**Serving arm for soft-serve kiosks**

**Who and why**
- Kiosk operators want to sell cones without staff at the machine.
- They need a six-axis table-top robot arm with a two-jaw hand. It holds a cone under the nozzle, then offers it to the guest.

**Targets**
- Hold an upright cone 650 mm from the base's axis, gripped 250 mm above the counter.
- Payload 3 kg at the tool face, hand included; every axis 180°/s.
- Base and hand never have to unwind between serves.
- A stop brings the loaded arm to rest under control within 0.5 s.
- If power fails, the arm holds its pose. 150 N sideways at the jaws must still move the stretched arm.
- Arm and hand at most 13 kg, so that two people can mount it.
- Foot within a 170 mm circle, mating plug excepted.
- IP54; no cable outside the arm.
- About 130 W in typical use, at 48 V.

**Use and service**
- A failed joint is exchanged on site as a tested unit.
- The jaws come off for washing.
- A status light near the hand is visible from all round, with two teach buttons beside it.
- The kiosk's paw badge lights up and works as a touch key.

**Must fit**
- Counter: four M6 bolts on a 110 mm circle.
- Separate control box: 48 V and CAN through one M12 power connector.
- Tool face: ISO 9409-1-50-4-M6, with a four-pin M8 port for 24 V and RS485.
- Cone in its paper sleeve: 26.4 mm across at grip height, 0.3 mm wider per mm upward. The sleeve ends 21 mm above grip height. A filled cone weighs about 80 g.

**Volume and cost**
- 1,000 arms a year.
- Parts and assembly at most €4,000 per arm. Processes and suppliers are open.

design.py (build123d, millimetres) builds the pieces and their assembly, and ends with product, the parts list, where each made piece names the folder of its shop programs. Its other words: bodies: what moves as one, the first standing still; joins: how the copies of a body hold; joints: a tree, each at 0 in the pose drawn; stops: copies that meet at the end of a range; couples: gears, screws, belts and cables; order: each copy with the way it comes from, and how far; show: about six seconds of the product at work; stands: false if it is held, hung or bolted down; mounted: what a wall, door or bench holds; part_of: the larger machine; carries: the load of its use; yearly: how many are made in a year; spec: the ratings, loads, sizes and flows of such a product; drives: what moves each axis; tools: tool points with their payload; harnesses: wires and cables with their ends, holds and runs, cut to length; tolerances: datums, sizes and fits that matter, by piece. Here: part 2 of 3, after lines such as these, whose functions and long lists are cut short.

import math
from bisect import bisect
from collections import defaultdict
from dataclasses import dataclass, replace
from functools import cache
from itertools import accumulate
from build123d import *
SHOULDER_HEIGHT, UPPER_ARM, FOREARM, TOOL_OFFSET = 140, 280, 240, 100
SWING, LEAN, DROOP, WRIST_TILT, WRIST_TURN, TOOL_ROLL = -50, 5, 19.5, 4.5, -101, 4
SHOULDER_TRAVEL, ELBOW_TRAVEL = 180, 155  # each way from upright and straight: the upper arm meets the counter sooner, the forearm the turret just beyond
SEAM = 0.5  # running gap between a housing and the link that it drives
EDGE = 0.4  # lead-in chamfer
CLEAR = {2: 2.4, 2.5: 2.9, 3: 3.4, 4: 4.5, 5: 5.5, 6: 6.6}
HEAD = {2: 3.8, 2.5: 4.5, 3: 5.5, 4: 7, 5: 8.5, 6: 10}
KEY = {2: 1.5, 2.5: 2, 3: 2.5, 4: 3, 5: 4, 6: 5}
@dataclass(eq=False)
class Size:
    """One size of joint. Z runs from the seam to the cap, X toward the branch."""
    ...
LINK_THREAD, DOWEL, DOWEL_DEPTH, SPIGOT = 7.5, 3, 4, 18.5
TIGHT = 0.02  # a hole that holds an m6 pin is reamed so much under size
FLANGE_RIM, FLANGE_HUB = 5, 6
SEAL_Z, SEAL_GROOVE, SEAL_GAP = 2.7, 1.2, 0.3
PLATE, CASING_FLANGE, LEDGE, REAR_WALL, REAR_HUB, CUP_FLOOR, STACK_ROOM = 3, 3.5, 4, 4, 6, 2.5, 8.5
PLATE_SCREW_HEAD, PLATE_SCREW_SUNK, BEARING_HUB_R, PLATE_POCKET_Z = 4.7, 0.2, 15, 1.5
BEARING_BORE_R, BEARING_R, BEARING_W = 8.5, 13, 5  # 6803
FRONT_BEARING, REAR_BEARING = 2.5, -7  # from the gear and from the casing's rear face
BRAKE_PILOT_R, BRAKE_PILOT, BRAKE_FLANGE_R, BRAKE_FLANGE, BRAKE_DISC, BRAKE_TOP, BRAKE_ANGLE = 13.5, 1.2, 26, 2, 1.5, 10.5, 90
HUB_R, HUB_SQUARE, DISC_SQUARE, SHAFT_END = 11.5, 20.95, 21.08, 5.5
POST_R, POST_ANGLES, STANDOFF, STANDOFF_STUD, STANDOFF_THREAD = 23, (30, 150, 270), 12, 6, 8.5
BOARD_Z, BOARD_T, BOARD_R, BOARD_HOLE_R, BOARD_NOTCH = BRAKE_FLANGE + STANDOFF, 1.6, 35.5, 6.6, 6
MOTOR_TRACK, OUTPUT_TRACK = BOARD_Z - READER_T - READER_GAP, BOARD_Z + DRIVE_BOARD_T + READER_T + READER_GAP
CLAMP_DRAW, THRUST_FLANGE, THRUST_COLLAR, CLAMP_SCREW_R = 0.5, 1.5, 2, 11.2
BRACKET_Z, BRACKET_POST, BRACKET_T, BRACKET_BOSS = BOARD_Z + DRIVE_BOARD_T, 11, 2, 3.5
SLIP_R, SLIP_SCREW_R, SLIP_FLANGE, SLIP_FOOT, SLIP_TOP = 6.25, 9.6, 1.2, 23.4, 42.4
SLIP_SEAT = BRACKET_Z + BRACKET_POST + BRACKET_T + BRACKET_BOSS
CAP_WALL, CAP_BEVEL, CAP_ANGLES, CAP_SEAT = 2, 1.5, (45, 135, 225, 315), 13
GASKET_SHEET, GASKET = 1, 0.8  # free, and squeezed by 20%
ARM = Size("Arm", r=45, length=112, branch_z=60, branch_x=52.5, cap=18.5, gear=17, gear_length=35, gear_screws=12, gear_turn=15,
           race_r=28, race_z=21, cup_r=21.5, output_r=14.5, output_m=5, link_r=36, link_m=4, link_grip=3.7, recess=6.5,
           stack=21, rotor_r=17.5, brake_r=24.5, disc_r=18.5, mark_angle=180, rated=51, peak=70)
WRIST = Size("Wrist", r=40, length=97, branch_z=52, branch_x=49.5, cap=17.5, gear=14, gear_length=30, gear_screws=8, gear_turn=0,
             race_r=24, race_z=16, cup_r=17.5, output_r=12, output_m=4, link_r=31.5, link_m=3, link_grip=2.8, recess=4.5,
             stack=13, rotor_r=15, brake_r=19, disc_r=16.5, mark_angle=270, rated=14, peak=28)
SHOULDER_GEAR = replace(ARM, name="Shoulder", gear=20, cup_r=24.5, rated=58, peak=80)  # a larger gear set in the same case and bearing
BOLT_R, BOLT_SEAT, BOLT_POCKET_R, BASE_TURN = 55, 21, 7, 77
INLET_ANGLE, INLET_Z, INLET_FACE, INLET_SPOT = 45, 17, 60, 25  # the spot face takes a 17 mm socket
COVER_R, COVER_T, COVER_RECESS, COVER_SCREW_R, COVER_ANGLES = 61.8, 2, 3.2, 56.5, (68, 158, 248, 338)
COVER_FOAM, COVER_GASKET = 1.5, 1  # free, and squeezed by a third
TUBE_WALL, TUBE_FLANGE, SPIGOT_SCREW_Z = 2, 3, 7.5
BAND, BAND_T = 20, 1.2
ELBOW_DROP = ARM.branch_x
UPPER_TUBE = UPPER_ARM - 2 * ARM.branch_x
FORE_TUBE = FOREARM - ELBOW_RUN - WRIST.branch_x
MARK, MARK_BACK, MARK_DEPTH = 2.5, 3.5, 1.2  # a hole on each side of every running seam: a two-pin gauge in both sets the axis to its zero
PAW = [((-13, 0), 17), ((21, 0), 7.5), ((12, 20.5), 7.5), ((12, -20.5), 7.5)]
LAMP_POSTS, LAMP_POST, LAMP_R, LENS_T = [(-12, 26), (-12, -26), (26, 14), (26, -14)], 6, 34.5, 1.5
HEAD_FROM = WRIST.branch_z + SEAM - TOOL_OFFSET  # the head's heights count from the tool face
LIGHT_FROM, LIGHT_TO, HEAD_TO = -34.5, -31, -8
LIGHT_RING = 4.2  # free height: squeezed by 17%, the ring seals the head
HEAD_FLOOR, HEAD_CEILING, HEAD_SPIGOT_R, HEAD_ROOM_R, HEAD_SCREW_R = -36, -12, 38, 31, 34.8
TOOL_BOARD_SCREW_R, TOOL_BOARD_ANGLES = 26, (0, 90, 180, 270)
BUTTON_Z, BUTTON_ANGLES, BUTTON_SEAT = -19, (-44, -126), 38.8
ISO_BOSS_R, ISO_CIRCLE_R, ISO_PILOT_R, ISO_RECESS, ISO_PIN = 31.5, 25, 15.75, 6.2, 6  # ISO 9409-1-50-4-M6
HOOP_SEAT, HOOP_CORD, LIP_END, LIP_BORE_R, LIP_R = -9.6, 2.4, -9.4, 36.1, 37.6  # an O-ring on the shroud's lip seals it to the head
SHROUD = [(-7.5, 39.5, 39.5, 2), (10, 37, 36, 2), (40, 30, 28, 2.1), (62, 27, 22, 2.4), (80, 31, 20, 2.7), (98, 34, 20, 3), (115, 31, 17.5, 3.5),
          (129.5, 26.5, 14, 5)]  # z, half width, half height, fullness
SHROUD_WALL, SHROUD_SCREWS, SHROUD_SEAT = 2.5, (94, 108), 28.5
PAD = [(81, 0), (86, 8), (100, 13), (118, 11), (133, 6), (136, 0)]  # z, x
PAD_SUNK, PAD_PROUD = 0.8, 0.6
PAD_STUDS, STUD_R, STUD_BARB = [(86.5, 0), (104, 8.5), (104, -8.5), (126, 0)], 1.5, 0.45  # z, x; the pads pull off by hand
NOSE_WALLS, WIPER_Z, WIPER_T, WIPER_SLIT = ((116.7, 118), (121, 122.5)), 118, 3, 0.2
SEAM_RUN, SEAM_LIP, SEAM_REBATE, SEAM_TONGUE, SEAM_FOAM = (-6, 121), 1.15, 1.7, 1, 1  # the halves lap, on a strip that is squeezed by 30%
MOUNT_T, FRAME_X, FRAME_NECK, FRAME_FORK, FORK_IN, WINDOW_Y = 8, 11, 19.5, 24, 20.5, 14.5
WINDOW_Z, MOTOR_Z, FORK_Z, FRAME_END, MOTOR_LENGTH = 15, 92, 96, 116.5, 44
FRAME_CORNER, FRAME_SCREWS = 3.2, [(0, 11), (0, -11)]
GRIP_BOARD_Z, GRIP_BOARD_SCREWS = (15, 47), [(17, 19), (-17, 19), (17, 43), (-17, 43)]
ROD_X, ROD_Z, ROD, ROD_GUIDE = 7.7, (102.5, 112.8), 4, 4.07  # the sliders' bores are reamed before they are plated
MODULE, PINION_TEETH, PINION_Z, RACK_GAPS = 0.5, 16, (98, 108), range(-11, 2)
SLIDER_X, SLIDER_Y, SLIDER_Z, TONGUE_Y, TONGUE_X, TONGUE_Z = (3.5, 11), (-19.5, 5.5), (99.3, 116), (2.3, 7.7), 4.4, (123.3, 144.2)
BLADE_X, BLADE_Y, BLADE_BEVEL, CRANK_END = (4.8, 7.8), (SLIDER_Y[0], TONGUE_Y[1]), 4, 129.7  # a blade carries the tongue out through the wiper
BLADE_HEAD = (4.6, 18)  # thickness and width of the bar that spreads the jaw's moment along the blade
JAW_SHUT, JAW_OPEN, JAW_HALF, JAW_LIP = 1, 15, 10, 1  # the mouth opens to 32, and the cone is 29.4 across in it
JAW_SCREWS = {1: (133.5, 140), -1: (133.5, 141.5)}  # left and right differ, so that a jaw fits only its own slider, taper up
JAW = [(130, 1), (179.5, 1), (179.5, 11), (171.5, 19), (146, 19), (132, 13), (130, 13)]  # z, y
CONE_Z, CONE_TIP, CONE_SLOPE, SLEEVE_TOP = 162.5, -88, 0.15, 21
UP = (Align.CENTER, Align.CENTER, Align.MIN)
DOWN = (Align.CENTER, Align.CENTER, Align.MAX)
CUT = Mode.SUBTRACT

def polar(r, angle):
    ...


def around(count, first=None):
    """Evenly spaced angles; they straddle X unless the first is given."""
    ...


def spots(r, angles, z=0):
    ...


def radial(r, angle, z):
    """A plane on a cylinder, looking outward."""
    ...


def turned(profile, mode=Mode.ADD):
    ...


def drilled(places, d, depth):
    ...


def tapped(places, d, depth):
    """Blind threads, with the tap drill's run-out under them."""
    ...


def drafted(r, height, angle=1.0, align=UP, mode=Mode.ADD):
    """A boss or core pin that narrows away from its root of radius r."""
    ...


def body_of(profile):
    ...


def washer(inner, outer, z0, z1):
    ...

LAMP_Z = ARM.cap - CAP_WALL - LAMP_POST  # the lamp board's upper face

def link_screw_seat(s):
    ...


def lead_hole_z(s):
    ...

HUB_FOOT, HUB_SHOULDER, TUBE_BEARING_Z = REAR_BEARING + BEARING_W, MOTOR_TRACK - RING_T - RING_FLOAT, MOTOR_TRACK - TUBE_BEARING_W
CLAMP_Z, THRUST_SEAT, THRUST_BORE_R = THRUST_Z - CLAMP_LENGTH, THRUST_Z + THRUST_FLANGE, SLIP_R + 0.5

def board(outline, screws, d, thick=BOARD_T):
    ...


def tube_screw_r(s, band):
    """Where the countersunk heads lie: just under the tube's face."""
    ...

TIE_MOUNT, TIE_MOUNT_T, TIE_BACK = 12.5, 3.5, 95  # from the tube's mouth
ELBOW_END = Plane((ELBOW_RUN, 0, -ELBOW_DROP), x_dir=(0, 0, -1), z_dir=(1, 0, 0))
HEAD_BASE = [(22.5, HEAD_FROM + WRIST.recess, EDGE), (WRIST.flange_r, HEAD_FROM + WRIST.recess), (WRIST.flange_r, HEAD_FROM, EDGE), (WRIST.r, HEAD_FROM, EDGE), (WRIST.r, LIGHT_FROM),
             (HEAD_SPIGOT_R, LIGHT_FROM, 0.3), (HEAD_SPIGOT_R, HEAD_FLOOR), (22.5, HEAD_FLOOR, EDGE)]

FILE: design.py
TOOL_FLANGE = [(HEAD_ROOM_R, HEAD_FLOOR, EDGE), (HEAD_SPIGOT_R - 0.02, HEAD_FLOOR, EDGE), (HEAD_SPIGOT_R - 0.02, LIGHT_TO), (WRIST.r, LIGHT_TO), (WRIST.r, HOOP_SEAT, 0.3),
               (LIP_BORE_R - 0.3, HOOP_SEAT), (LIP_BORE_R - 0.3, HEAD_TO, 0.3), (ISO_BOSS_R, HEAD_TO), (ISO_BOSS_R, 0, EDGE), (ISO_PILOT_R, 0, EDGE), (ISO_PILOT_R, -ISO_RECESS),
               (4.5, -ISO_RECESS), (4.5, HEAD_CEILING), (HEAD_ROOM_R, HEAD_CEILING)]
LIGHT_WINDOW, HEAD_SCREW_SEAT = 30, HEAD_FLOOR + 19
HEAD_MARK = radial(WRIST.r, 135, HEAD_FROM + WRIST.recess + MARK_BACK)


def make_head_base():
    with BuildPart() as part:
        turned(HEAD_BASE)
        drilled(spots(WRIST.link_r, around(8), HEAD_FLOOR) + spots(HEAD_SCREW_R, around(4, 0), HEAD_FLOOR), 3, 9)
        drilled(spots(TOOL_BOARD_SCREW_R, TOOL_BOARD_ANGLES, HEAD_FLOOR), 2.5, 9)
        drilled(spots(WRIST.link_r, [45], HEAD_FLOOR), DOWEL - TIGHT, 9)
        drilled([HEAD_MARK.offset(1)], MARK, 1 + MARK_DEPTH)
    return part.part


def make_tool_flange():
    with BuildPart() as part:
        turned(TOOL_FLANGE)
        with Locations((0, 0, LIGHT_TO)):
            with PolarLocations(HEAD_ROOM_R + 2, 4, 45):
                Box(16, LIGHT_WINDOW, 6, align=DOWN, mode=CUT)  # lets the lamps shine into the ring
        drilled(spots(HEAD_SCREW_R, around(4, 0), HEAD_TO), CLEAR[3], HEAD_TO - HEAD_FLOOR)
        drilled(spots(HEAD_SCREW_R, around(4, 0), HEAD_TO), 6, HEAD_TO - HEAD_SCREW_SEAT)
        drilled(spots(ISO_CIRCLE_R, around(4)), 6, -HEAD_CEILING)
        drilled([(ISO_CIRCLE_R, 0, 0)], ISO_PIN, 7)
        drilled([(0, 0, 0)], 10, -HEAD_CEILING)  # M10 x 0.75 for the tool socket
        for angle in BUTTON_ANGLES:
            drilled([radial(BUTTON_SEAT + 2, angle, BUTTON_Z)], 13, 2)
            drilled([radial(BUTTON_SEAT, angle, BUTTON_Z)], 10, 10)  # M10 x 0.75
    return part.part


def make_light_ring():
    return washer(HEAD_SPIGOT_R, WRIST.r, 0, LIGHT_RING)


def make_button():
    return body_of([(0, -13), (4, -13), (4, -9), (5, -9), (5, 0), (6, 0), (6, 1.6, 0.6), (4, 1.6), (4, 0.6), (3.6, 0.6), (3.6, 1.8, 0.3), (0, 1.8)])


def tool_board_outline():
    with BuildSketch() as sketch:
        Circle(HEAD_ROOM_R - 0.8)
        Circle(5, mode=CUT)
    return sketch.sketch


def make_tool_board():
    return board(tool_board_outline(), spots(TOOL_BOARD_SCREW_R, TOOL_BOARD_ANGLES), 2.7)


SOCKET_BACK, PLUG_NOSE, PLUG_BACK = HEAD_CEILING - 6, 5.5, 18


def make_tool_socket():
    with BuildPart() as part:  # M8 to IEC 61076-2-104; screwed in from behind, it ends flush with the floor of the pilot recess
        turned([(0, SOCKET_BACK), (4, SOCKET_BACK, 0.5), (4, HEAD_CEILING), (5, HEAD_CEILING), (5, -ISO_RECESS, 0.3), (0, -ISO_RECESS)])
        with BuildSketch(Plane.XY.offset(HEAD_CEILING)):
            RegularPolygon(6.5, 6, major_radius=False)
        extrude(amount=-3)
        drilled([(0, 0, -ISO_RECESS)], 8, PLUG_NOSE + 1.6)
    return part.part


def make_tool_plug():
    """The gripper's plug. It is screwed in by hand on its slack lead, and passes up the mount's bore as the gripper is seated"""
    tip = -ISO_RECESS - PLUG_NOSE
    return body_of([(0, tip), (4, tip, 0.5), (4, -ISO_RECESS), (5, -ISO_RECESS, 0.3), (5, 2, 0.3), (4.5, 2), (4.5, 12), (3, PLUG_BACK), (0, PLUG_BACK)])


def make_inlet():
    with BuildPart() as part:  # M12 power plug to IEC 61076-2-111; its shell bonds the base to the cable's screen and so to the box's earth
        turned([(0, -14), (5.5, -14), (5.5, -9), (8, -9, 0.8), (8, 0), (6, 0), (6, 14, 0.5), (4.6, 14), (4.6, 5), (0, 5)])
        with BuildSketch():
            RegularPolygon(8.5, 6, major_radius=False)
        extrude(amount=4)
        with Locations(*spots(2.5, around(4), 5)):
            Cylinder(0.75, 7, align=UP)
    return part.part


# ================================================================ gripper
MOUNT = [(6, -4, 0.8), (ISO_PILOT_R - 0.02, -4, EDGE), (ISO_PILOT_R - 0.02, 0), (ISO_BOSS_R, 0, EDGE), (ISO_BOSS_R, MOUNT_T, EDGE), (6, MOUNT_T, EDGE)]
MOUNT_SEAT, FRAME_SCREW_SEAT = 3, -0.5


def make_gripper_mount():
    with BuildPart() as part:  # mates with ISO 9409-1-50-4-M6
        turned(MOUNT)
        drilled(spots(ISO_CIRCLE_R, around(4), MOUNT_T), CLEAR[6], MOUNT_T)
        drilled(spots(ISO_CIRCLE_R, around(4), MOUNT_T), 10.5, MOUNT_T - MOUNT_SEAT)
        drilled([(ISO_CIRCLE_R, 0, MOUNT_T)], ISO_PIN - TIGHT, MOUNT_T)
        drilled([(*p, MOUNT_T) for p in FRAME_SCREWS], CLEAR[3], 12)
        drilled([(*p, FRAME_SCREW_SEAT) for p in FRAME_SCREWS], 5.8, 4)
    return part.part


FRAME_PLAN = Plane((-FRAME_X, 0, 0), x_dir=(0, 0, 1), z_dir=(1, 0, 0))


def frame_flank():
    return [(MOUNT_T, FRAME_NECK), (74, FRAME_NECK), (88, FRAME_FORK), (FRAME_END, FRAME_FORK)]


def frame_outline():
    half = frame_flank()
    with BuildSketch() as sketch:
        Polygon(*[(z, -y) for z, y in half], *half[::-1], align=None)
        with Locations((FORK_Z + 20, 0)):
            RectangleRounded(40, 2 * FORK_IN, FRAME_CORNER, mode=CUT)
        with Locations(((WINDOW_Z + MOTOR_Z) / 2, 0)):
            RectangleRounded(MOTOR_Z - WINDOW_Z, 2 * WINDOW_Y, FRAME_CORNER, mode=CUT)
    return sketch.sketch


def side(y, x, z):
    """A plane on the gripper's flank, looking outward."""
    return Plane((x, y, z), x_dir=(0, 0, 1), z_dir=(0, y, 0))


MOTOR_SCREWS = spots(8.5, (90, 270), FORK_Z)


def make_gripper_frame():
    with BuildPart() as part:
        extrude(FRAME_PLAN * frame_outline(), 2 * FRAME_X)
        drilled([(0, 0, WINDOW_Z)], 12, WINDOW_Z - MOUNT_T)
        drilled([(*p, WINDOW_Z + 2) for p in FRAME_SCREWS], 3, WINDOW_Z)
        drilled([(0, 0, FORK_Z)], 10, FORK_Z - MOTOR_Z)
        drilled(MOTOR_SCREWS, CLEAR[2.5], FORK_Z - MOTOR_Z)
        drilled([side(FRAME_FORK, x, z) for x in (ROD_X, -ROD_X) for z in ROD_Z], ROD - TIGHT, 2 * FRAME_FORK)
        tapped([side(y, 0, z) for y in (FRAME_FORK, -FRAME_FORK) for z in SHROUD_SCREWS], 2.5, 6.5)
        tapped([Plane((FRAME_X, y, z), z_dir=(1, 0, 0)) for y, z in GRIP_BOARD_SCREWS], 2, 5.5)
    return part.part


def gripper_board_outline():
    with BuildSketch() as sketch:
        with Locations((sum(GRIP_BOARD_Z) / 2, 0)):
            RectangleRounded(GRIP_BOARD_Z[1] - GRIP_BOARD_Z[0], 2 * FRAME_NECK + 1, 2)
    return sketch.sketch


def make_gripper_board():
    return board(gripper_board_outline(), [(z, y) for y, z in GRIP_BOARD_SCREWS], 2.2)


def make_gripper_motor():
    with BuildPart() as part:
        turned([(0, MOTOR_Z - MOTOR_LENGTH), (11, MOTOR_Z - MOTOR_LENGTH, 1), (11, MOTOR_Z, 0.5), (4.98, MOTOR_Z), (4.98, MOTOR_Z + 2, 0.3), (2.04, MOTOR_Z + 2),
                (2.04, MOTOR_Z - 8), (0, MOTOR_Z - 8)])
        drilled([(x, y, MOTOR_Z) for x, y, _ in MOTOR_SCREWS], 2.5, 5)
    return part.part


def make_gripper_motor_shaft():
    with BuildPart() as part:
        turned([(0, MOTOR_Z - 7.9), (1.98, MOTOR_Z - 7.9), (1.98, PINION_Z[1], 0.3), (0, PINION_Z[1])])
        block((PINION_FLAT - 0.02, 3), (-2, 2), PINION_Z, CUT)
    return part.part


PINION_BORE, PINION_FLAT = 4, 1.5
PITCH_R, BACKLASH = MODULE * PINION_TEETH / 2, 0.04


def pinion_bore():
    with BuildSketch() as bore:
        Circle(PINION_BORE / 2)
        split(bisect_by=Plane.YZ.offset(PINION_FLAT), keep=Keep.BOTTOM)
    return bore.sketch


def make_pinion():
    base, root, tip = PITCH_R * math.cos(math.radians(20)), PITCH_R - 1.25 * MODULE, PITCH_R + MODULE
    involute = lambda r: math.degrees(math.tan(math.acos(base / r)) - math.acos(base / r))
    half = lambda r: 90 / PINION_TEETH - math.degrees(BACKLASH / 2 / PITCH_R) + involute(PITCH_R) - involute(r)
    with BuildSketch() as tooth:
        with BuildLine():
            left, right = ([polar(r, way * half(r)) for r in (base, PITCH_R, tip)] for way in (1, -1))
            ThreePointArc(*left)
            ThreePointArc(*right)
            ThreePointArc(left[2], (tip, 0), right[2])
            Polyline(left[0], (0, 0), right[0])
        make_face()
    with BuildPart() as part:
        with BuildSketch(Plane.XY.offset(PINION_Z[0])):
            Circle(root)
            with PolarLocations(0, PINION_TEETH):
                add(tooth.sketch)
            add(pinion_bore(), mode=CUT)
        extrude(amount=PINION_Z[1] - PINION_Z[0])
    return part.part


def block(x, y, z, mode=Mode.ADD):
    with Locations((x[0], y[0], z[0])):
        Box(x[1] - x[0], y[1] - y[0], z[1] - z[0], align=Align.MIN, mode=mode)


def slider_casting():
    """The blade's root has a section modulus of 33 mm3 the weak way. The 130 N at which the brakes slip, all on one jaw, make 180 MPa from the cone's seat and 250 from the tip; the steel yields above 400."""
    (x0, x1), (y0, y1), x = BLADE_X, BLADE_Y, sum(BLADE_X) / 2
    with BuildPart() as part:
        block(SLIDER_X, SLIDER_Y, SLIDER_Z)
        block((SLIDER_X[0], x0), (RACK_GAPS[-1] * math.pi * MODULE, SLIDER_Y[1]), SLIDER_Z, CUT)  # the rack ends here, so that its cutter passes the tongue
        with BuildSketch(Plane.XY.offset(SLIDER_Z[1])):
            Polygon((x + 0.4, y0), (x1, y0 + BLADE_BEVEL), (x1, y1 - BLADE_BEVEL), (x + 0.4, y1), (x - 0.4, y1), (x0, y1 - BLADE_BEVEL), (x0, y0 + BLADE_BEVEL), (x - 0.4, y0), align=None)
        extrude(amount=CRANK_END - SLIDER_Z[1])
        fillet(part.edges().sort_by_distance((x1, (y0 + y1) / 2, SLIDER_Z[1]))[0], 1)
        block(BLADE_X, (SLIDER_Y[1], y1), (SLIDER_Z[1], FRAME_END + 0.5), CUT)  # the blade's edge passes over the frame's cheek
        block((x0, x0 + BLADE_HEAD[0]), (y1 - BLADE_HEAD[1], y1), (TONGUE_Z[0], CRANK_END))
        chamfer(part.edges().filter_by(Axis.Z).sort_by_distance((x0 + BLADE_HEAD[0], y1, CRANK_END))[0], 2.5)  # clears the nose when the jaws are open
        block((0, x), TONGUE_Y, (TONGUE_Z[0], CRANK_END))
        block((-TONGUE_X, TONGUE_X), TONGUE_Y, TONGUE_Z)
    return part.part


def rack_slider(way):
    """One casting serves both sides; only the jaw's threads differ."""
    gap = lambda x: math.pi * MODULE / 4 + BACKLASH / 2 - (x - PITCH_R) * math.tan(math.radians(20))
    tip, root = PITCH_R - MODULE, PITCH_R + 1.25 * MODULE
    with BuildPart() as part:
        add(slider_casting())
        with BuildSketch(Plane.XY.offset(SLIDER_Z[0])):
            with Locations(*[(0, k * math.pi * MODULE) for k in RACK_GAPS]):
                Polygon((tip, -gap(tip)), (root, -gap(root)), (root, gap(root)), (tip, gap(tip)), align=None)
        extrude(amount=SLIDER_Z[1] - SLIDER_Z[0], mode=CUT)
        drilled([side(SLIDER_Y[1], ROD_X, z) for z in ROD_Z], ROD_GUIDE, 26)
        drilled([Plane((TONGUE_X, sum(TONGUE_Y) / 2, z), z_dir=(1, 0, 0)) for z in JAW_SCREWS[way]], 3, 2 * TONGUE_X)
    return part.part


def make_left_rack_slider():
    return rack_slider(1)


def make_right_rack_slider():
    return rack_slider(-1)


def cone_r(x):
    return (x - CONE_TIP) * CONE_SLOPE


JAW_SEAT, JAW_HOLE, JAW_SLOT_CORNER = -7, 18, 2.1  # the screws bear in both walls of the slot
JAW_SLOT_END = TONGUE_Z[1] + JAW_SLOT_CORNER


def jaw_outline():
    with BuildSketch() as plan:
        Polygon(*JAW, align=None)
        fillet([v for v in plan.vertices() if v.Y > 10 and v.X > 140], 4)
    return plan.sketch


def jaw(screws):
    with BuildPart() as part:
        extrude(Plane((JAW_HALF, 0, 0), x_dir=(0, 0, 1), z_dir=(-1, 0, 0)) * jaw_outline(), 2 * JAW_HALF)
        with Locations(Plane((0, 0, CONE_Z), z_dir=(1, 0, 0))):
            Cone(cone_r(-JAW_HALF), cone_r(JAW_HALF), 2 * JAW_HALF, mode=CUT)
        for x in (-JAW_HALF, JAW_HALF):  # the seat's lips are chamfered, to spare the wafer
            mouth = cone_r(x) + JAW_SHUT + JAW_LIP
            with BuildSketch(Plane((x, 0, CONE_Z), x_dir=(0, 0, 1), z_dir=(-1, 0, 0))):
                Polygon((-mouth, 0), (mouth, 0), (mouth - 4, 4), (4 - mouth, 4), align=None)
        loft(ruled=True, mode=CUT)
        with BuildSketch(side(TONGUE_Y[1], 0.05, JAW_SLOT_END - 20)):  # slot for the tongue
            RectangleRounded(40, 2 * TONGUE_X + 0.1, JAW_SLOT_CORNER)
        extrude(amount=-TONGUE_Y[1], mode=CUT)
        below = [Plane((-JAW_HALF, sum(TONGUE_Y) / 2, z), z_dir=(-1, 0, 0)) for z in screws]
        drilled(below, CLEAR[3], JAW_HOLE)
        drilled(below, 5.8, JAW_HALF + JAW_SEAT)
    return part.part


def make_left_jaw():
    return jaw(JAW_SCREWS[1])


def make_right_jaw():
    with BuildPart() as part:
        mirror(jaw(JAW_SCREWS[-1]), Plane.XZ)
    return part.part


def shroud_row(z):
    """Half width, half height and fullness at z, on curves through the rows that never overshoot them."""
    rates = [[(v - u) / (b[0] - a[0]) for u, v in zip(a, b)] for a, b in zip(SHROUD, SHROUD[1:])]
    slopes = [rates[0], *([2 * p * q / (p + q) if p * q > 0 else 0 for p, q in zip(a, b)] for a, b in zip(rates, rates[1:])), rates[-1]]
    k = min(max(bisect([row[0] for row in SHROUD], z) - 1, 0), len(SHROUD) - 2)
    h = SHROUD[k + 1][0] - SHROUD[k][0]
    t = (z - SHROUD[k][0]) / h
    return [(1 + 2 * t) * (1 - t) ** 2 * a + t * (1 - t) ** 2 * h * p + t * t * (3 - 2 * t) * b + t * t * (t - 1) * h * q
            for a, b, p, q in zip(SHROUD[k], SHROUD[k + 1], slopes[k], slopes[k + 1])][1:]


def shroud_section(z, inset, foot):
    """The outline of one half at z, from the parting (y = foot) over the flank, with 1.5 degrees of draft."""
    wide, high, full = shroud_row(z)
    wide, high = wide - inset - foot, high - inset
    lean = wide * math.tan(math.radians(1.5))
    turns = [k * math.pi / 400 for k in range(401)]
    rise = [0, *(math.sin(t) ** (2 / full) for t in turns[1:-1]), 0]
    fine = [Vector((high - lean * r) * math.copysign(abs(math.cos(t)) ** (2 / full), math.cos(t)), foot + wide * r, z) for t, r in zip(turns, rise)]
    run = [0, *accumulate((b - a).length for a, b in zip(fine, fine[1:]))]
    steps = [(bisect(run, s := run[-1] * k / 12) - 1, s) for k in range(1, 12)]
    points = [fine[0], *(fine[i] + (fine[i + 1] - fine[i]) * ((s - run[i]) / (run[i + 1] - run[i])) for i, s in steps), fine[-1]]
    ways = [Vector(-lean, way * wide, 0).normalized() * (run[-1] / 12) for way in (1, -1)]
    return Wire([Edge.make_spline(points, ways, parameters=list(range(13)), scale=False), Edge.make_line(points[-1], points[0])])


def between_ends(shape):
    """Cuts a shape to the shroud's ends, which lean 0.7 degrees for the mould."""
    for z, way in ((LIP_END, -1), (SHROUD[-1][0], 1)):
        shape = shape.split(Plane((0, 0, z), z_dir=(0, math.tan(math.radians(0.7)), way)), Keep.BOTTOM)
    return shape


@cache
def shroud_body(inset=0.0):
    """Half of the gripper's outer body; it runs past the shroud's ends, and bodies inside or outside it past the parting too."""
    past, foot = (1.5, -0.5) if inset else (0.5, 0)
    first, last = SHROUD[0][0] - past, SHROUD[-1][0] + past
    return Solid.make_loft([shroud_section(first + (last - first) * k / 19, inset, foot) for k in range(20)])


def necked(body, r, shoulder, foot):
    """A body of the shroud, drawn in to a round neck behind a drafted shoulder."""
    with BuildPart() as part:
        add(body)
        with Locations((0, 0, shoulder - 0.1)):
            Cylinder(r + 4, 5, align=DOWN, rotation=(0, 0, -90))
        add(body_of([(r, LIP_END - 5), (r + 6, LIP_END - 5), (r + 6, shoulder + 0.4), (r, shoulder)]), rotation=(0, 0, -90), mode=CUT)
        split(bisect_by=Plane((0, foot, 0), z_dir=(0, 1, 0)))
    return part.part


@cache
def shroud_skin():
    return between_ends(necked(shroud_body(), LIP_R, SHROUD[0][0] - 0.1, 0))


def seam_band(way, insets, depth, short=0.0):
    """A band along the upper (1) or the lower (-1) rim of a half, between two insets from its outer face."""
    first, last = SEAM_RUN[0] + short, SEAM_RUN[1] - short
    outer, inner = ([(way * (shroud_row(z)[1] - inset), z) for z in (first + (last - first) * k / 19 for k in range(20))] for inset in insets)
    with BuildPart() as part:
        with BuildSketch(Plane.XZ):
            with BuildLine():
                Spline(*outer)
                Spline(*inner)
                Line(outer[0], inner[0])
                Line(outer[-1], inner[-1])
            make_face()
        extrude(amount=depth, dir=(0, way, 0))
    return part.part


def seam_rebate():
    return seam_band(1, (SEAM_LIP, SHROUD_WALL + 0.3), SEAM_REBATE)


def seam_tongue():
    return seam_band(-1, (SEAM_LIP + 0.2, SHROUD_WALL - 0.1), SEAM_TONGUE, 0.3)


def make_seam_strip():
    return seam_band(1, (SEAM_LIP + 0.1, SHROUD_WALL - 0.05), SEAM_FOAM, 0.1)


def make_shroud_hoop():
    with BuildPart() as part:  # drawn stretched
        with Locations((0, 0, (HOOP_SEAT + SHROUD[0][0]) / 2)):
            Torus(LIP_R + HOOP_CORD / 2 - 0.05, HOOP_CORD / 2)
    return part.part


def blade_ways():
    """For each blade its x, and how far it travels toward +Y."""
    x = sum(BLADE_X) / 2
    return (x, BLADE_Y[1] + JAW_OPEN + 0.5), (-x, JAW_SHUT - BLADE_Y[0] + 0.5)


def wiper_outline():
    half = Pos(0, 0, -WIPER_Z) * Face(shroud_section(WIPER_Z, SHROUD_WALL - 0.5, 0))
    with BuildSketch() as sketch:
        add(half)
        mirror(about=Plane.XZ)
    return sketch.sketch


def make_nose_wiper():
    """Closed-cell silicone sponge between the nose's two walls. Its slits close round the blades, and it slides off them sideways"""
    with BuildPart() as part:
        extrude(wiper_outline(), WIPER_T, dir=(0, 0, 1))
        for x, end in blade_ways():
            block((x - WIPER_SLIT / 2, x + WIPER_SLIT / 2), (-40, end), (0, WIPER_T), CUT)
    return part.part


def stud_foot(z, x):
    """The y of the shroud's inner face behind a pad's stud."""
    wide, high, full = shroud_row(z + STUD_R * (1 if z > SHROUD_SCREWS[0] else -1))
    return (wide - SHROUD_WALL) * (1 - ((abs(x) + STUD_R) / (high - SHROUD_WALL)) ** full) ** (1 / full)


def pad_studs():
    with BuildPart() as part:
        for z, x in PAD_STUDS:
            with Locations(side(stud_foot(z, x), x, z)):
                Cylinder(STUD_R, 3.7 if x else 2.7, align=UP)
                Cone(STUD_R - 0.4, STUD_R + STUD_BARB, 1.4, align=DOWN)
    return part.part


def pad_prism():
    with BuildPart() as part:
        for y, grow in ((12, 0), (38, 0.5)):
            with BuildSketch(side(y, 0, 0)):
                with BuildLine():
                    middle = (PAD[0][0] + PAD[-1][0]) / 2
                    points = [Vector(z - middle, x) for z, x in PAD + [(z, -x) for z, x in PAD[-2:0:-1]]]
                    Spline(*[p + p.normalized() * grow + Vector(middle, 0) for p in points], periodic=True)
                make_face()
        loft(ruled=True)
    return part.part


def shroud_outside():
    """The pad's recess, and the counterbores and stud holes under it."""
    with BuildPart() as part:
        add(pad_prism())
        add(shroud_body(PAD_SUNK), mode=CUT)
        with Locations(*[side(37, 0, z) for z in SHROUD_SCREWS]):
            drafted(2.7, 37 - SHROUD_SEAT, 1, DOWN)
        with Locations(*[side(stud_foot(z, x) - 1, x, z) for z, x in PAD_STUDS]):
            Cone(STUD_R, STUD_R + 0.1, 6, align=UP)
    return part.part


def shroud_room():
    """The hollow, between two screw bosses, a rib that sits on the mount, and two walls across the nose with slots for the blades"""
    with BuildPart() as rib:
        turned([(ISO_BOSS_R + 0.1, 3.3), (42, 2.9), (42, 5.1), (ISO_BOSS_R + 0.1, 4.7)])
    with BuildPart() as walls:
        with BuildSketch(Plane.YZ):
            for z0, z1 in NOSE_WALLS:
                Polygon((0, z0 + 0.2), (32, z0 - 0.1), (32, z1 + 0.3), (0, z1), align=None)
        extrude(amount=20, both=True)
        with BuildSketch(Plane.XY.offset(WIPER_Z)):
            half = (BLADE_X[1] - BLADE_X[0]) / 2 + 0.3
            for x, end in blade_ways():
                Polygon((x - half - 0.25, -1), (x + half + 0.25, -1), (x + half, end), (x - half, end), align=None)
        extrude(amount=10, both=True, mode=CUT)
    with BuildPart() as part:
        add(necked(shroud_body(SHROUD_WALL), LIP_BORE_R, SHROUD[0][0] + 1.2, -0.5))
        add(rib.part, rotation=(0, 0, -90), mode=CUT)
        add(walls.part, mode=CUT)
        with Locations(*[side(FRAME_FORK, 0, z) for z in SHROUD_SCREWS]):
            Cone(4.1, 4.4, 14, align=UP, mode=CUT)
            drafted(1.5, SHROUD_SEAT - FRAME_FORK)
    return part.part


def make_shroud_half():
    with BuildPart() as part:
        add(shroud_skin())
        add(shroud_outside(), mode=CUT)
        add(shroud_room(), mode=CUT)
        add(seam_rebate(), mode=CUT)
        add(seam_tongue())
    return part.part


def make_side_pad():
    with BuildPart() as part:
        add(between_ends(pad_prism()))
        add(shroud_body(-PAD_PROUD), mode=Mode.INTERSECT)
        add(shroud_body(PAD_SUNK), mode=CUT)
        add(pad_studs())
    return part.part


# ================================================================ what it carries; Z up from the jaws' middle
def make_cone_sleeve():
    return body_of([(0, CONE_TIP + 3), (cone_r(CONE_TIP + 3), CONE_TIP + 3), (cone_r(SLEEVE_TOP), SLEEVE_TOP), (cone_r(SLEEVE_TOP) - 0.4, SLEEVE_TOP), (cone_r(-70) - 0.4, -70), (0, -70)])


def make_wafer_cone():
    with BuildPart() as part:
        with BuildSketch(Plane.XZ):
            with BuildLine():
                Polyline((cone_r(32) - 2, 32), (cone_r(-60) - 2, -60), (0, -60), (0, -70), (cone_r(-70) - 0.4, -70), (cone_r(32) - 0.4, 32))
                Spline((cone_r(32) - 0.4, 32), (21, 43), (29, 52), (32, 59))
                Line((32, 59), (30.4, 59))
                Spline((30.4, 59), (27.6, 53), (19.4, 44), (cone_r(32) - 2, 32))
            make_face()
        revolve(axis=Axis.Z)
    return part.part


def make_soft_serve():
    rows = [(59, 31), (64, 28), (69, 28), (74, 30), (79, 30), (84, 27), (89, 24), (94, 20), (98, 12), (102, 6), (106, 2)]
    with BuildPart() as part:
        for k, (z, r) in enumerate(rows):
            with BuildSketch(Plane.XY.offset(z)):
                with BuildLine():
                    for flute in around(6, 18 * k):
                        ThreePointArc(polar(0.82 * r, flute), polar(r, flute + 30), polar(0.82 * r, flute + 60))
                make_face()
        loft()
    return part.part


# ================================================================ standard parts
def hex_socket(d, top, depth):
    with BuildSketch(Plane.XY.offset(top)) as sketch:
        RegularPolygon(d / 2, 6, major_radius=False)
    extrude(sketch.sketch, -depth, mode=CUT)


def make_cap_screw(d, length):
    with BuildPart() as part:
        turned([(0, -length), (d / 2, -length, 0.12 * d), (d / 2, 0), (HEAD[d] / 2, 0), (HEAD[d] / 2, d, 0.1 * d), (0, d)])
        hex_socket(KEY[d], d, 0.55 * d)
    return part.part

def make_countersunk_screw(d, length, head):
    with BuildPart() as part:
        turned([(0, -length), (d / 2, -length, 0.1 * d), (d / 2, (d - head) / 2), (head / 2, 0), (0, 0)])
        hex_socket(KEY[d] - 0.5, 0, 0.44 * d)
    return part.part


def make_tapping_screw():
    with BuildPart() as part:
        turned([(0, -6.5), (0.2, -6.5), (1.1, -4.7), (1.1, 0), (2.1, 0), (2.1, 1.8, 0.7), (0, 1.8)])
        with Locations((0, 0, 1.8)):
            Box(2.2, 0.5, 1, align=DOWN, mode=CUT)
            Box(0.5, 2.2, 1, align=DOWN, mode=CUT)
    return part.part


def make_low_head_screw(d, length):
    with BuildPart() as part:
        turned([(0, -length), (d / 2, -length, 0.12 * d), (d / 2, 0), (HEAD[d] / 2, 0), (HEAD[d] / 2, 0.7 * d, 0.1 * d), (0, 0.7 * d)])
        hex_socket(KEY[d] - 0.5, 0.7 * d, 0.55 * d)
    return part.part


def make_dowel(d, length):
    return body_of([(0, 0), (d / 2, 0, 0.1 * d), (d / 2, length, 0.1 * d), (0, length)])


def make_base_bolt():
    return make_cap_screw(6, BOLT_SEAT + 1.6)  # drawn down to the counter's face


def make_bolt_washer():
    return washer(3.2, 6, 0, 1.6)


def make_seam_seal(s):
    """A thin lip that leans toward the seam and is bent in by 0.2: it drags with about 0.3 Nm"""
    root, bore = s.flange_r - SEAL_GROOVE - 0.05, s.flange_r + SEAL_GAP
    return body_of([(root, -0.95), (root + 0.55, -0.95), (root + 0.55, 0.2), (bore - 0.15, -0.9), (bore + 0.2, -0.7), (root + 0.9, 0.95), (root, 0.95)])


# ================================================================ the arm's frames in its pose
def tilted(way, toward, angle):
    return way * math.cos(math.radians(angle)) + toward * math.sin(math.radians(angle))


PLUMB = Vector(0, 0, 1)
ACROSS = Vector(*polar(1, SWING), 0)  # along shoulder, elbow and first wrist axis
AHEAD = ACROSS.cross(PLUMB)
ALONG_UPPER, ALONG_FORE, WRIST_UP = tilted(PLUMB, -AHEAD, LEAN), tilted(AHEAD, -PLUMB, DROOP), tilted(PLUMB, AHEAD, WRIST_TILT)
ALONG_TOOL = tilted(ACROSS, WRIST_UP.cross(ACROSS), WRIST_TURN)
SHOULDER = PLUMB * SHOULDER_HEIGHT
ELBOW, ELBOW_BENT = SHOULDER + ALONG_UPPER * UPPER_ARM, 90 + LEAN + DROOP
WRIST_STEP = WRIST.branch_z + SEAM + WRIST.branch_x  # 102 between the wrist's axes
WRIST_1 = ELBOW + ALONG_FORE * FOREARM
WRIST_2 = WRIST_1 + ACROSS * WRIST_STEP
WRIST_3 = WRIST_2 - WRIST_UP * WRIST_STEP
TOOL = Plane(WRIST_3 + ALONG_TOOL * TOOL_OFFSET, x_dir=tilted(WRIST_UP, WRIST_UP.cross(ALONG_TOOL), TOOL_ROLL), z_dir=ALONG_TOOL)
FLOOR = Plane.XY.rotated((0, 0, BASE_TURN))


@dataclass
class Axle:
    """A joint: its housing's frame and link, and the link that it drives, with the way to that link's dowel. Without a travel it turns without end."""
    name: str
    size: Size
    frame: Plane
    home: str
    driven: str
    dowel: Vector
    travel: tuple = ()
    gear: Size = None  # where it isn't that of its size


AXLES = [
    Axle("base", ARM, Plane(SHOULDER - PLUMB * ARM.branch_z, ACROSS, PLUMB), "turret", "foot", FLOOR.x_dir),
    Axle("shoulder", ARM, Plane(SHOULDER + ACROSS * (ARM.branch_x + SEAM), ALONG_UPPER, ACROSS), "upper arm", "turret", PLUMB, (LEAN - SHOULDER_TRAVEL, LEAN + SHOULDER_TRAVEL), SHOULDER_GEAR),
    Axle("elbow", ARM, Plane(ELBOW + ACROSS * (ELBOW_DROP + SEAM), -ALONG_UPPER, ACROSS), "upper arm", "forearm", -ALONG_FORE, (-ELBOW_TRAVEL - ELBOW_BENT, ELBOW_TRAVEL - ELBOW_BENT)),
    Axle("wrist 1", WRIST, Plane(WRIST_1 + ACROSS * WRIST.branch_z, -ALONG_FORE, -ACROSS), "forearm", "upper wrist", WRIST_UP),
    Axle("wrist 2", WRIST, Plane(WRIST_2 - WRIST_UP * WRIST.branch_z, -ACROSS, WRIST_UP), "upper wrist", "lower wrist", -ALONG_TOOL),
    Axle("wrist 3", WRIST, Plane(WRIST_3 + ALONG_TOOL * WRIST.branch_z, WRIST_UP, -ALONG_TOOL), "lower wrist", "hand", tilted(TOOL.x_dir, TOOL.y_dir, 45)),
]
ELBOW_FRAME = Plane(ELBOW + ACROSS * ELBOW_DROP, ALONG_FORE, ACROSS)


def within(frame, plane):
    return Plane(frame.location * plane.location)


def branch_face(axle):
    return within(axle.frame, radial(axle.size.branch_x, 0, axle.size.branch_z))


UPPER_FRAME, FORE_FRAME = branch_face(AXLES[1]), within(ELBOW_FRAME, ELBOW_END)
INLET_FRAME = within(FLOOR, radial(INLET_FACE, INLET_ANGLE, INLET_Z))

# ================================================================ where every copy goes, what holds it, and in which order
PLACES = defaultdict(list)
BODIES = defaultdict(list, foot=[])
JOINS, JOINTS, COUPLES, DRIVES, STOPS = [], [], [], [], []


def place(piece, body, frame, at=((0, 0, 0),), turn=0):
    """Notes copies of a piece at points of a frame, and gives their names."""
    first = len(PLACES[piece])
    PLACES[piece] += [frame.location * Pos(p) * Rot(0, 0, turn) for p in at]
    names = [f"{piece}-{k + 1}" for k in range(first, len(PLACES[piece]))]
    BODIES[body] += names
    return names


def copies(piece, shape):
    return [at * shape for at in PLACES[piece]]


def xyz(v):
    return [round(c, 5) for c in v]


def point(frame, *p):
    return xyz(frame.from_local_coords(p))


def step(names, way=None, travel=150):
    return {"put": names, "from": xyz(way), "travel": travel} if way is not None else {"put": names}


def group(name, steps, way, travel=150):
    return [{"group": name, "steps": steps}, step(["@" + name], way, travel)]


def join(kind, *pairs):
    JOINS.extend([a[0], b[0], kind] for a, b in pairs)


def fit_motor(axle, gear):
    """The motor module, built aside: casing, motor, shaft, bearings, wave generator, brake and motor encoder."""
    s, f, home, n = axle.size, axle.frame, axle.home, axle.size.name
    spins, rear, up = axle.name + " rotor", f.offset(s.rear_z), f.z_dir
    casing, stator = place(f"{n} motor casing", home, f), place(f"{n} stator", home, f)
    mouth = within(f, radial(s.casing_r, s.lead_angle, lead_hole_z(s)))
    grommet = place("Lead grommet", home, mouth)
    shaft, rotor, wave = (place(piece, spins, f) for piece in (f"{n} motor shaft", f"{n} rotor", f"{gear.name} wave generator"))
    plate, seal = place(f"{n} front plate", home, f.offset(s.gear_z)), place("Shaft seal", home, f.offset(s.gear_z - 1))
    bearings = [place("Bearing inner ring", spins, at) + place("Bearing outer ring", home, at) for at in (f.offset(s.gear_z + FRONT_BEARING), rear.offset(REAR_BEARING))]
    preload = place("Preload spring", home, rear.offset(REAR_BEARING + BEARING_W))
    plate_screws = place("Plate screw", home, f, spots(s.plate_screw_r, s.plate_angles, s.ledge_z - PLATE_SCREW_SUNK))
    hub, tube_seal = place("Encoder hub", spins, rear), place("Tube seal", spins, rear.offset(SHAFT_END))
    steady = place("Tube bearing outer ring", spins, rear.offset(TUBE_BEARING_Z)) + place("Tube bearing inner ring", axle.driven, rear.offset(TUBE_BEARING_Z))
    brake = place(f"{n} brake", home, rear) + place(f"{n} brake disc", spins, rear)
    standoffs = place("Standoff", home, rear, spots(POST_R, POST_ANGLES, BRAKE_FLANGE))  # they bolt the brake down
    track = place("Motor encoder ring", spins, within(rear, Plane((0, 0, MOTOR_TRACK), (1, 0, 0), (0, 0, -1))))

    # Both outer rings of the shaft's bearings slide into their seats, and are bonded under the wave washer's preload.
    join("glue", (stator, casing), (rotor, shaft), (wave, shaft), (track, hub), (steady, hub), (bearings[0][1:], plate), (bearings[1][1:], casing))
    join("press", (seal, plate), (bearings[0], shaft), (bearings[1], shaft), (hub, shaft), (tube_seal, hub), (grommet, casing))
    JOINTS.append({"name": spins, "type": "hinge", "on": home, "moves": spins, "at": xyz(rear.origin), "axis": xyz(up)})
    steps = [step(casing), step(grommet, mouth.z_dir, 10), step(stator, -up), step(preload, -up),
             *group(spins, [step(shaft), step(rotor, -up), step(bearings[0], -up), step(bearings[1], up)], -up), step(plate, -up), step(plate_screws, up),
             *(step(p, up) for p in (hub, tube_seal, steady, brake, standoffs, track)),  # the shaft's front end stands on the press's anvil
             step(seal, -up), step(wave, -up)]
    return group(axle.name + " motor", steps, up), stator + rotor, wave


def fit_joint(axle, link, outward):
    """A joint is built, run in and calibrated aside, and then set on the link that it drives, where its captive screws are driven home. Gives the steps and the housing."""
    s, f, home, driven, n, gear = axle.size, axle.frame, axle.home, axle.driven, axle.size.name, axle.gear or axle.size
    out, rear, up = Plane(f.origin, axle.dowel, f.z_dir), f.offset(s.rear_z), f.z_dir
    on, moves = (driven, home) if outward else (home, driven)
    JOINTS.append({"name": axle.name, "type": "hinge", "on": on, "moves": moves, "at": point(f, 0, 0, (FLANGE_HUB + s.race_z) / 2), "axis": xyz(up),
                   **({"range": list(axle.travel)} if axle.travel else {})})
    link_dowel = place("Dowel", driven, out, [(s.link_r, 0, s.flange_back - DOWEL_DEPTH)])
    flange, seal = place(f"{n} output flange", driven, out), place(f"{n} seam seal", driven, out.offset(SEAL_Z))
    flange_screws = place(f"{n} flange screw", driven, out, spots(s.link_r, around(8), link_screw_seat(s)))
    gear_dowel = place("Dowel", driven, out, [(s.dowel_r, 0, FLANGE_HUB - DOWEL_DEPTH)])
    tube, shell = place(f"{n} wire tube", driven, out), place(f"{n} housing", home, f)
    inner, cup = (place(f"{gear.name} {piece}", driven, out) for piece in ("inner race", "flexspline"))
    outer, spline = (place(f"{gear.name} {piece}", home, f) for piece in ("outer race", "circular spline"))
    output_screws = place(f"{n} output screw", driven, out, spots(s.output_r, around(6), s.race_z + CUP_FLOOR))
    motor_steps, motor, wave = fit_motor(axle, gear)
    gear_screws = place("Gear screw", home, f, spots(s.bolt_r, s.bolt_angles, s.ledge_z + LEDGE))
    drive, hub, track = place("Drive board", home, rear.offset(BOARD_Z)), place("Output hub", driven, out.offset(s.rear_z)), place("Output encoder ring", driven, rear.offset(OUTPUT_TRACK))
    cones = [place(f"{which} cone ring", driven, out.offset(s.rear_z + CLAMP_Z), turn=turn)[0] for which, turn in (("Inner", 0), ("Outer", 180))]
    thrust, clamp_screws = place("Thrust ring", driven, out.offset(s.rear_z)), place("Clamp screw", driven, out, spots(CLAMP_SCREW_R, around(3), s.rear_z + THRUST_SEAT))
    deck = rear.offset(BRACKET_Z + BRACKET_POST)
    bracket, board_screws = place("Slip ring bracket", home, deck), place("Bracket screw", home, deck, spots(POST_R, POST_ANGLES, BRACKET_T))
    if axle.travel:
        crossing, bush = [place("Cable grommet", home, deck)], place("Cable bush", driven, out)
        join("press", (crossing[0], bracket), (bush, tube))
        tube_steps = group(axle.name + " tube", [step(tube), step(bush, -up, 10)], up)
    else:
        tube_steps = [step(tube, up)]
        sleeve, slip_rotor, slip_stator = place("Coupling sleeve", driven, rear), place("Slip ring rotor", driven, rear), place("Slip ring stator", home, rear)
        crossing = [sleeve, slip_stator + slip_rotor, place("Tapping screw", home, rear, spots(SLIP_SCREW_R, POST_ANGLES, SLIP_SEAT + SLIP_FLANGE))]
        join("press", (sleeve, tube), (slip_rotor, sleeve))

    join("press", (link_dowel, link), (gear_dowel, flange))
    join("clamp", (cones, tube), (cones[1:], hub))
    join("glue", (tube, flange), (track, hub))  # the tube's bond cures with the motor on, whose bearing centres it
    COUPLES.append({"follows": axle.name + " rotor", "drive": axle.name, "ratio": 100 if outward else -100, "between": wave + cup, "unit": True})
    DRIVES.append({"joint": axle.name, "by": motor, "rated": gear.rated, "peak": gear.peak, "speed": 180, "brake": True})
    before = [*(step(p, up) for p in (flange, seal, flange_screws, gear_dowel)), *tube_steps, step(inner + outer + cup + spline, up), step(output_screws, up)]
    encoder = group(axle.name + " encoder", [step(hub), step(track, -up, 10)], up)
    steps = [*before, *motor_steps, *(step(p, up) for p in (shell, gear_screws, drive)), *encoder, *(step(p, up) for p in (cones, thrust, clamp_screws, bracket, board_screws, *crossing))]
    return [step(link_dowel, up), *group(axle.name + " joint", steps, up)], shell


def fit_cap(axle, lamp):
    s, home, up = axle.size, axle.home, axle.frame.z_dir
    rim = axle.frame.offset(s.length + GASKET)
    gasket, lid = place(f"{s.name} cap gasket", home, rim.offset(-GASKET)), place("Lamp cap" if lamp else f"{s.name} cap", home, rim)
    closing = [step(lid, up, 30)]
    if lamp:
        lens, lamps = place("Paw lens", home, rim.offset(s.cap - CAP_WALL - LENS_T)), place("Lamp board", home, rim.offset(LAMP_Z - BOARD_T))
        screws = place("Tapping screw", home, within(rim, Plane((0, 0, LAMP_Z - BOARD_T), (1, 0, 0), (0, 0, -1))), [(*p, 0) for p in LAMP_POSTS])
        key = place("Touch spring", home, rim, [(*PAW[0][0], LAMP_Z)])
        join("weld", (lens, lid))  # ultrasonic
        join("solder", (key, lamps))
        closing = group("lamp", [step(lid), step(lens, -up, 30), *group("key", [step(lamps), step(key, up, 10)], -up, 30), step(screws, -up, 30)], up, 30)
    return [step(gasket, up, 30), *closing, step(place("Cap screw", home, rim, spots(s.cap_screw_r, CAP_ANGLES, CAP_SEAT)), up, 30)]


def fit_on_face(piece, screw, seat, s, body, face, link):
    """A tube or spigot on a link face, with its dowel and eight screws."""
    dowel = place("Dowel", body, face, [(s.link_r, 0, -s.recess - DOWEL_DEPTH)])
    join("press", (dowel, link))
    return [step(p, face.z_dir, 200) for p in (dowel, place(piece, body, face), place(screw, body, face, spots(s.link_r, around(8), seat)))]


def close_tube(s, body, face, length, band):
    mouths = [within(face, radial(tube_screw_r(s, band), a, length - SPIGOT_SCREW_Z)) for a in around(8, 0)]
    return [step(place(f"{s.name} radial screw", body, mouth), mouth.z_dir, 12) for mouth in mouths]


def fit_head():
    out = TOOL.z_dir
    base, lamps = place("Head base", "hand", TOOL), place("Tool board", "hand", TOOL.offset(HEAD_FLOOR))
    lamp_screws = place("Short screw", "hand", TOOL, spots(TOOL_BOARD_SCREW_R, TOOL_BOARD_ANGLES, HEAD_FLOOR + BOARD_T))
    light, flange = place("Light ring", "hand", TOOL.offset((LIGHT_FROM + LIGHT_TO - LIGHT_RING) / 2)), place("Tool flange", "hand", TOOL)
    seats = [within(TOOL, radial(BUTTON_SEAT, a, BUTTON_Z)) for a in BUTTON_ANGLES]
    buttons = [step(place("Button", "hand", seat), seat.z_dir, 20) for seat in seats]
    screws = place("Head screw", "hand", TOOL, spots(HEAD_SCREW_R, around(4, 0), HEAD_SCREW_SEAT))
    return base, [*(step(p, out, 40) for p in (lamps, lamp_screws, light)), *group("tool flange", [step(flange), step(place("Tool socket", "hand", TOOL), -out, 40), *buttons], out, 40), step(screws, out, 40)]


def fit_gripper():
    out, up, across = TOOL.z_dir, TOOL.x_dir, TOOL.y_dir
    mount, frame = place("Gripper mount", "hand", TOOL), place("Gripper frame", "hand", TOOL)
    motor, shaft, pinion = place("Gripper motor", "hand", TOOL), place("Gripper motor shaft", "pinion", TOOL), place("Pinion", "pinion", TOOL)
    motor_screws = place("Short screw", "hand", TOOL, MOTOR_SCREWS)
    left, right = place("Left rack slider", "left finger", TOOL), place("Right rack slider", "right finger", TOOL, turn=180)
    rods = place("Guide rod", "hand", within(TOOL, Plane((0, -FRAME_FORK, 0), (0, 0, 1), (0, 1, 0))), [(z, x, 0) for x in (ROD_X, -ROD_X) for z in ROD_Z])
    frame_screws = place("Gear screw", "hand", within(TOOL, Plane((0, 0, FRAME_SCREW_SEAT), (1, 0, 0), (0, 0, -1))), [(*p, 0) for p in FRAME_SCREWS])
    deck = within(TOOL, FRAME_PLAN.offset(2 * FRAME_X))
    control, control_screws = place("Gripper board", "hand", deck), place("Gripper board screw", "hand", deck, [(z, y, BOARD_T) for y, z in GRIP_BOARD_SCREWS])
    pin, bolts = place("Tool pin", "hand", TOOL, [(ISO_CIRCLE_R, 0, -6)]), place("Tool screw", "hand", TOOL, spots(ISO_CIRCLE_R, around(4), MOUNT_SEAT))
    join("glue", (pinion, shaft))
    join("press", (pin, mount), *(([rod], frame) for rod in rods))
    works = [step(frame), {"put": motor + shaft, "path": [xyz(-out * 20), xyz(-up * 40)]}, step(motor_screws, out, 40), step(pinion, out, 40),
             step(left, up, 40), step(right, -up, 40), step(rods, across, 50), step(mount, -out, 20), step(frame_screws, -out, 30), step(pin, -out, 20)]
    steps = [step(place("Tool plug", "hand", TOOL), out, 20), *group("gripper", works, out, 30), step(bolts, out), step(control, up, 30), step(control_screws, up, 30)]
    wiper = place("Nose wiper", "hand", TOOL.offset(WIPER_Z))
    steps.append(step(wiper, across, 60))
    for name, way, turn in (("left", 1, 0), ("right", -1, 180)):
        half, pad = (place(piece, "hand", TOOL, turn=turn) for piece in ("Shroud half", "Side pad"))
        strip = place("Seam strip", "hand", TOOL, [(0, way * (SEAM_REBATE - SEAM_FOAM), 0)], turn)
        screws = place("Shroud screw", "hand", within(TOOL, side(way * SHROUD_SEAT, 0, 0)), [(z, 0, 0) for z in SHROUD_SCREWS])
        join("snap", (pad, half))
        join("glue", (strip, half))
        join("clamp", (wiper, half))  # the halves are screwed shut round its rim
        steps += [*group(f"{name} shroud", [step(half), step(strip, -across * way, 5)], across * way, 45), step(screws, across * way, 45), step(pad, across * way, 45)]
    steps.append(step(place("Shroud hoop", "hand", TOOL), out, 150))  # stretched over the shroud, it also holds the halves' rear ends together
    for piece, body, way in (("Left jaw", "left finger", 1), ("Right jaw", "right finger", -1)):
        under = within(TOOL, Plane((JAW_SEAT, way * sum(TONGUE_Y) / 2, 0), (0, 0, 1), (-1, 0, 0)))
        steps += [step(place(piece, body, TOOL), out, 40), step(place("Jaw screw", body, under, [(z, 0, 0) for z in JAW_SCREWS[way]]), -up, 20)]

    at = point(TOOL, 0, 0, ROD_Z[0])
    JOINTS.append({"name": "grip", "type": "slide", "on": "hand", "moves": "left finger", "at": point(TOOL, ROD_X, 0, ROD_Z[0]), "axis": xyz(across), "range": [-JAW_SHUT, JAW_OPEN]})
    JOINTS.append({"name": "pinion", "type": "hinge", "on": "hand", "moves": "pinion", "at": at, "axis": xyz(out)})
    JOINTS.append({"name": "right finger", "type": "slide", "on": "hand", "moves": "right finger", "at": point(TOOL, -ROD_X, 0, ROD_Z[0]), "axis": xyz(-across), "range": [-JAW_SHUT, JAW_OPEN]})
    COUPLES.append({"follows": "pinion", "drive": "grip", "ratio": math.degrees(1 / PITCH_R), "between": pinion + left})
    COUPLES.append({"follows": "right finger", "drive": "pinion", "ratio": math.radians(PITCH_R), "between": right + pinion})
    STOPS.extend([{"joint": "grip", "at": JAW_OPEN, "between": left + frame}, {"joint": "grip", "at": -JAW_SHUT, "between": ["Left jaw-1", "Right jaw-1"]}])
    DRIVES.append({"joint": "grip", "by": motor + shaft, "rated": 35, "peak": 50, "speed": 40})  # the motor turns the pinion; rated at one jaw

    seat = within(TOOL, Plane((0, 0, CONE_Z), z_dir=(1, 0, 0)))
    sleeve, wafer, cream = (place(piece, "cone", seat) for piece in ("Cone sleeve", "Wafer cone", "Soft serve"))
    join("rests", (wafer, sleeve), (cream, wafer))
    JOINTS.append({"name": "cone", "type": "slide", "on": "hand", "moves": "cone", "at": xyz(seat.origin), "axis": xyz(up), "range": [0, 110], "loose": True})  # gripped in its tapered seat
    return steps + [step(p, up) for p in (sleeve, wafer, cream)]


def close_base():
    """From below, once the inlet's lead is plugged to the slip ring's."""
    under = within(FLOOR, Plane((0, 0, COVER_RECESS - COVER_GASKET), (1, 0, 0), (0, 0, -1)))
    gasket, cover = place("Base gasket", "foot", FLOOR.offset(COVER_RECESS - COVER_FOAM)), place("Base cover", "foot", under)
    screws = place("Cover screw", "foot", under, spots(COVER_SCREW_R, [-a for a in COVER_ANGLES], COVER_T - PLATE_SCREW_SUNK))
    return [step(p, -PLUMB, 20) for p in (gasket, cover, screws)]


def fit_arm():
    """Base to upper arm are built upward; elbow and wrist are built aside and go into the tubes' open ends. The finished arm is bolted down."""
    j1, j2, j3, j4, j5, j6 = AXLES
    base = place("Base", "foot", FLOOR)
    steps = [step(base), step(place("Inlet", "foot", INLET_FRAME), INLET_FRAME.z_dir, 30)]
    first, turret = fit_joint(j1, base, True)
    second, shoulder = fit_joint(j2, turret, True)
    steps += first + close_base() + second + fit_on_face("Upper arm tube", "Arm tube screw", TUBE_FLANGE, ARM, "upper arm", UPPER_FRAME, shoulder)

    bend = place("Elbow", "forearm", ELBOW_FRAME)
    third, elbow = fit_joint(j3, bend, False)
    anchor = place("Tie mount", "forearm", FORE_FRAME.offset(FORE_TUBE - TIE_BACK))
    join("glue", (anchor, ["Forearm tube-1"]))
    aside = [step(bend), *fit_on_face("Forearm tube", "Wrist tube screw", TUBE_FLANGE, WRIST, "forearm", FORE_FRAME, bend),
             {"put": anchor, "path": [xyz(-FORE_FRAME.y_dir * 15), xyz(ALONG_FORE * 150)]}, *third,
             *fit_on_face("Upper arm spigot", "Arm spigot screw", ARM.spigot, ARM, "upper arm", branch_face(j3), elbow)]
    steps += group("elbow", aside, ALONG_UPPER, 40) + close_tube(ARM, "upper arm", UPPER_FRAME, UPPER_TUBE, True)
    steps.append(step(place("Cover band", "upper arm", UPPER_FRAME.offset(UPPER_TUBE - BAND)), -ALONG_UPPER, 25))  # it waits, stretched, lower on the tube

    head, closing = fit_head()
    fourth, wrist = fit_joint(j4, ["Wrist housing-2"], False)
    fifth, _ = fit_joint(j5, ["Wrist housing-3"], False)
    sixth, _ = fit_joint(j6, head, False)
    aside = [step(head), *sixth, *fifth, *fourth, *fit_on_face("Forearm spigot", "Wrist spigot screw", WRIST.spigot, WRIST, "forearm", branch_face(j4), wrist)]
    steps += group("wrist", aside, ALONG_FORE, 40) + close_tube(WRIST, "forearm", FORE_FRAME, FORE_TUBE, False) + closing
    for axle in AXLES:
        steps += fit_cap(axle, axle is j2)
    for angle in around(4, 0):  # each comes in sideways, above its pocket
        pocket = FLOOR.rotated((0, 0, angle))
        for piece, z in (("Base washer", BOLT_SEAT), ("Base bolt", BOLT_SEAT + 1.6)):
            steps.append({"put": place(piece, "foot", pocket, [(BOLT_R, 0, z)]), "path": [xyz(PLUMB * 45), xyz(pocket.x_dir * 200)]})
    return steps + fit_gripper()


ORDER = fit_arm()
# The elbow folds right up only once the wrist is in line with the forearm, and the tool is turned outward.
next(joint for joint in JOINTS if joint["name"] == "elbow")["after"] = {"wrist 1": 90 + WRIST_TILT - DROOP, "wrist 2": -WRIST_TURN}


# ================================================================ wiring
# Rails    48 V, 4 A (10 A peak), from the control box by the M12 inlet. With CAN it runs from drive board to drive board and on to the tool board:
#          through slip rings at base and wrist, and as loose wires that twist in the bore at shoulder and elbow. Plug pairs part it in the base and in both arm tubes.
#          The box holds the mains parts, their earth, a blocking diode and an electronic breaker for this rail (5 A, 10 A for 2 s), and an 8 ohm braking resistor
#          that a chopper switches in only above 54 V.
#          The tool board has a fuse of its own, 1 A.
#          5 V, 1 A: a converter on each drive board and on the tool board, for encoders and lamps. 3.3 V, 0.15 A: a regulator on each board, for logic.
#          24 V, 1 A: a converter on the tool board, for the tool socket.
# Motors   Each joint's motor: the bridge of its own drive board, J3, by its motor leads, with the winding's thermistor; arm 5.8 A (7 A peak, shoulder 8), wrist 2.1 A (3.6 A peak).
#          Gripper motor and its Hall sensors: gripper board J2; that board hangs on the tool socket by the gripper cable (24 V, RS485), and the socket on tool board J2.
# Brakes   Each coil: 48 V by Q7 of its drive board, J4, by its brake leads; 0.2 A to release it, then chopped to 0.07 A. Without power its springs clamp the disc.
# Encoders U6 under each drive board reads the motor's ring, and U7 on top of it the output's, without a cable.
# Buttons  Teach and waypoint: tool board J3 and J4. Paw lamp and its touch key: J5 of the shoulder's drive board.
# Stop     Category 1, by a two-channel safety relay behind the stop button on the control box, which is left out. At once every drive ramps down under current control, and
#          the brakes close at rest: the stretched shoulder, lowering 3 kg at full speed (2.9 kg m2, 52 Nm), stands after 0.35 s with 78 Nm in its gear.
#          After 0.5 s the relay's delayed contacts open the rail, whatever the firmware does. Nothing is put across it: a motor makes 47 V at most, less than the chopper's 54,
#          and so drives no braking current through its bridge's diodes. A board drops bridge and brake coil under 34 V, when CAN falls silent, or when its watchdog resets it.
#          If the mains fails at speed the brakes alone stop the arm, with under 100 Nm in any gear.
HARNESSES = []
BUS_R, BUS_AMPS = 1.3, (4, 3.5, 2, 1.2, 0.8, 0.4)  # through each joint
ROUND_PINS = (1, 3, 2, 4)  # M8 and M12 connectors: plus on 1, 0 V on 3, and the data pair on 2 and 4


def socket(board, ref, **more):
    return {"board": board, "ref": ref, **more}


def lead(copy, frame, at, out, by="lead"):
    return {"on": copy, "by": by, "at": point(frame, *at), "out": xyz(frame.from_local_coords(out) - frame.origin)}


def way(frame, *points):
    return [point(frame, *p) for p in points]


def taped(copy, frame, at, along=(0, 0, 1), **more):
    return {"by": "tape", "on": copy, "at": point(frame, *at), "along": xyz(frame.from_local_coords(along) - frame.origin), **more}


def tied(copy, frame, at, along=(0, 0, 1)):
    return {"tie": copy, "at": point(frame, *at), "along": xyz(frame.from_local_coords(along) - frame.origin)}
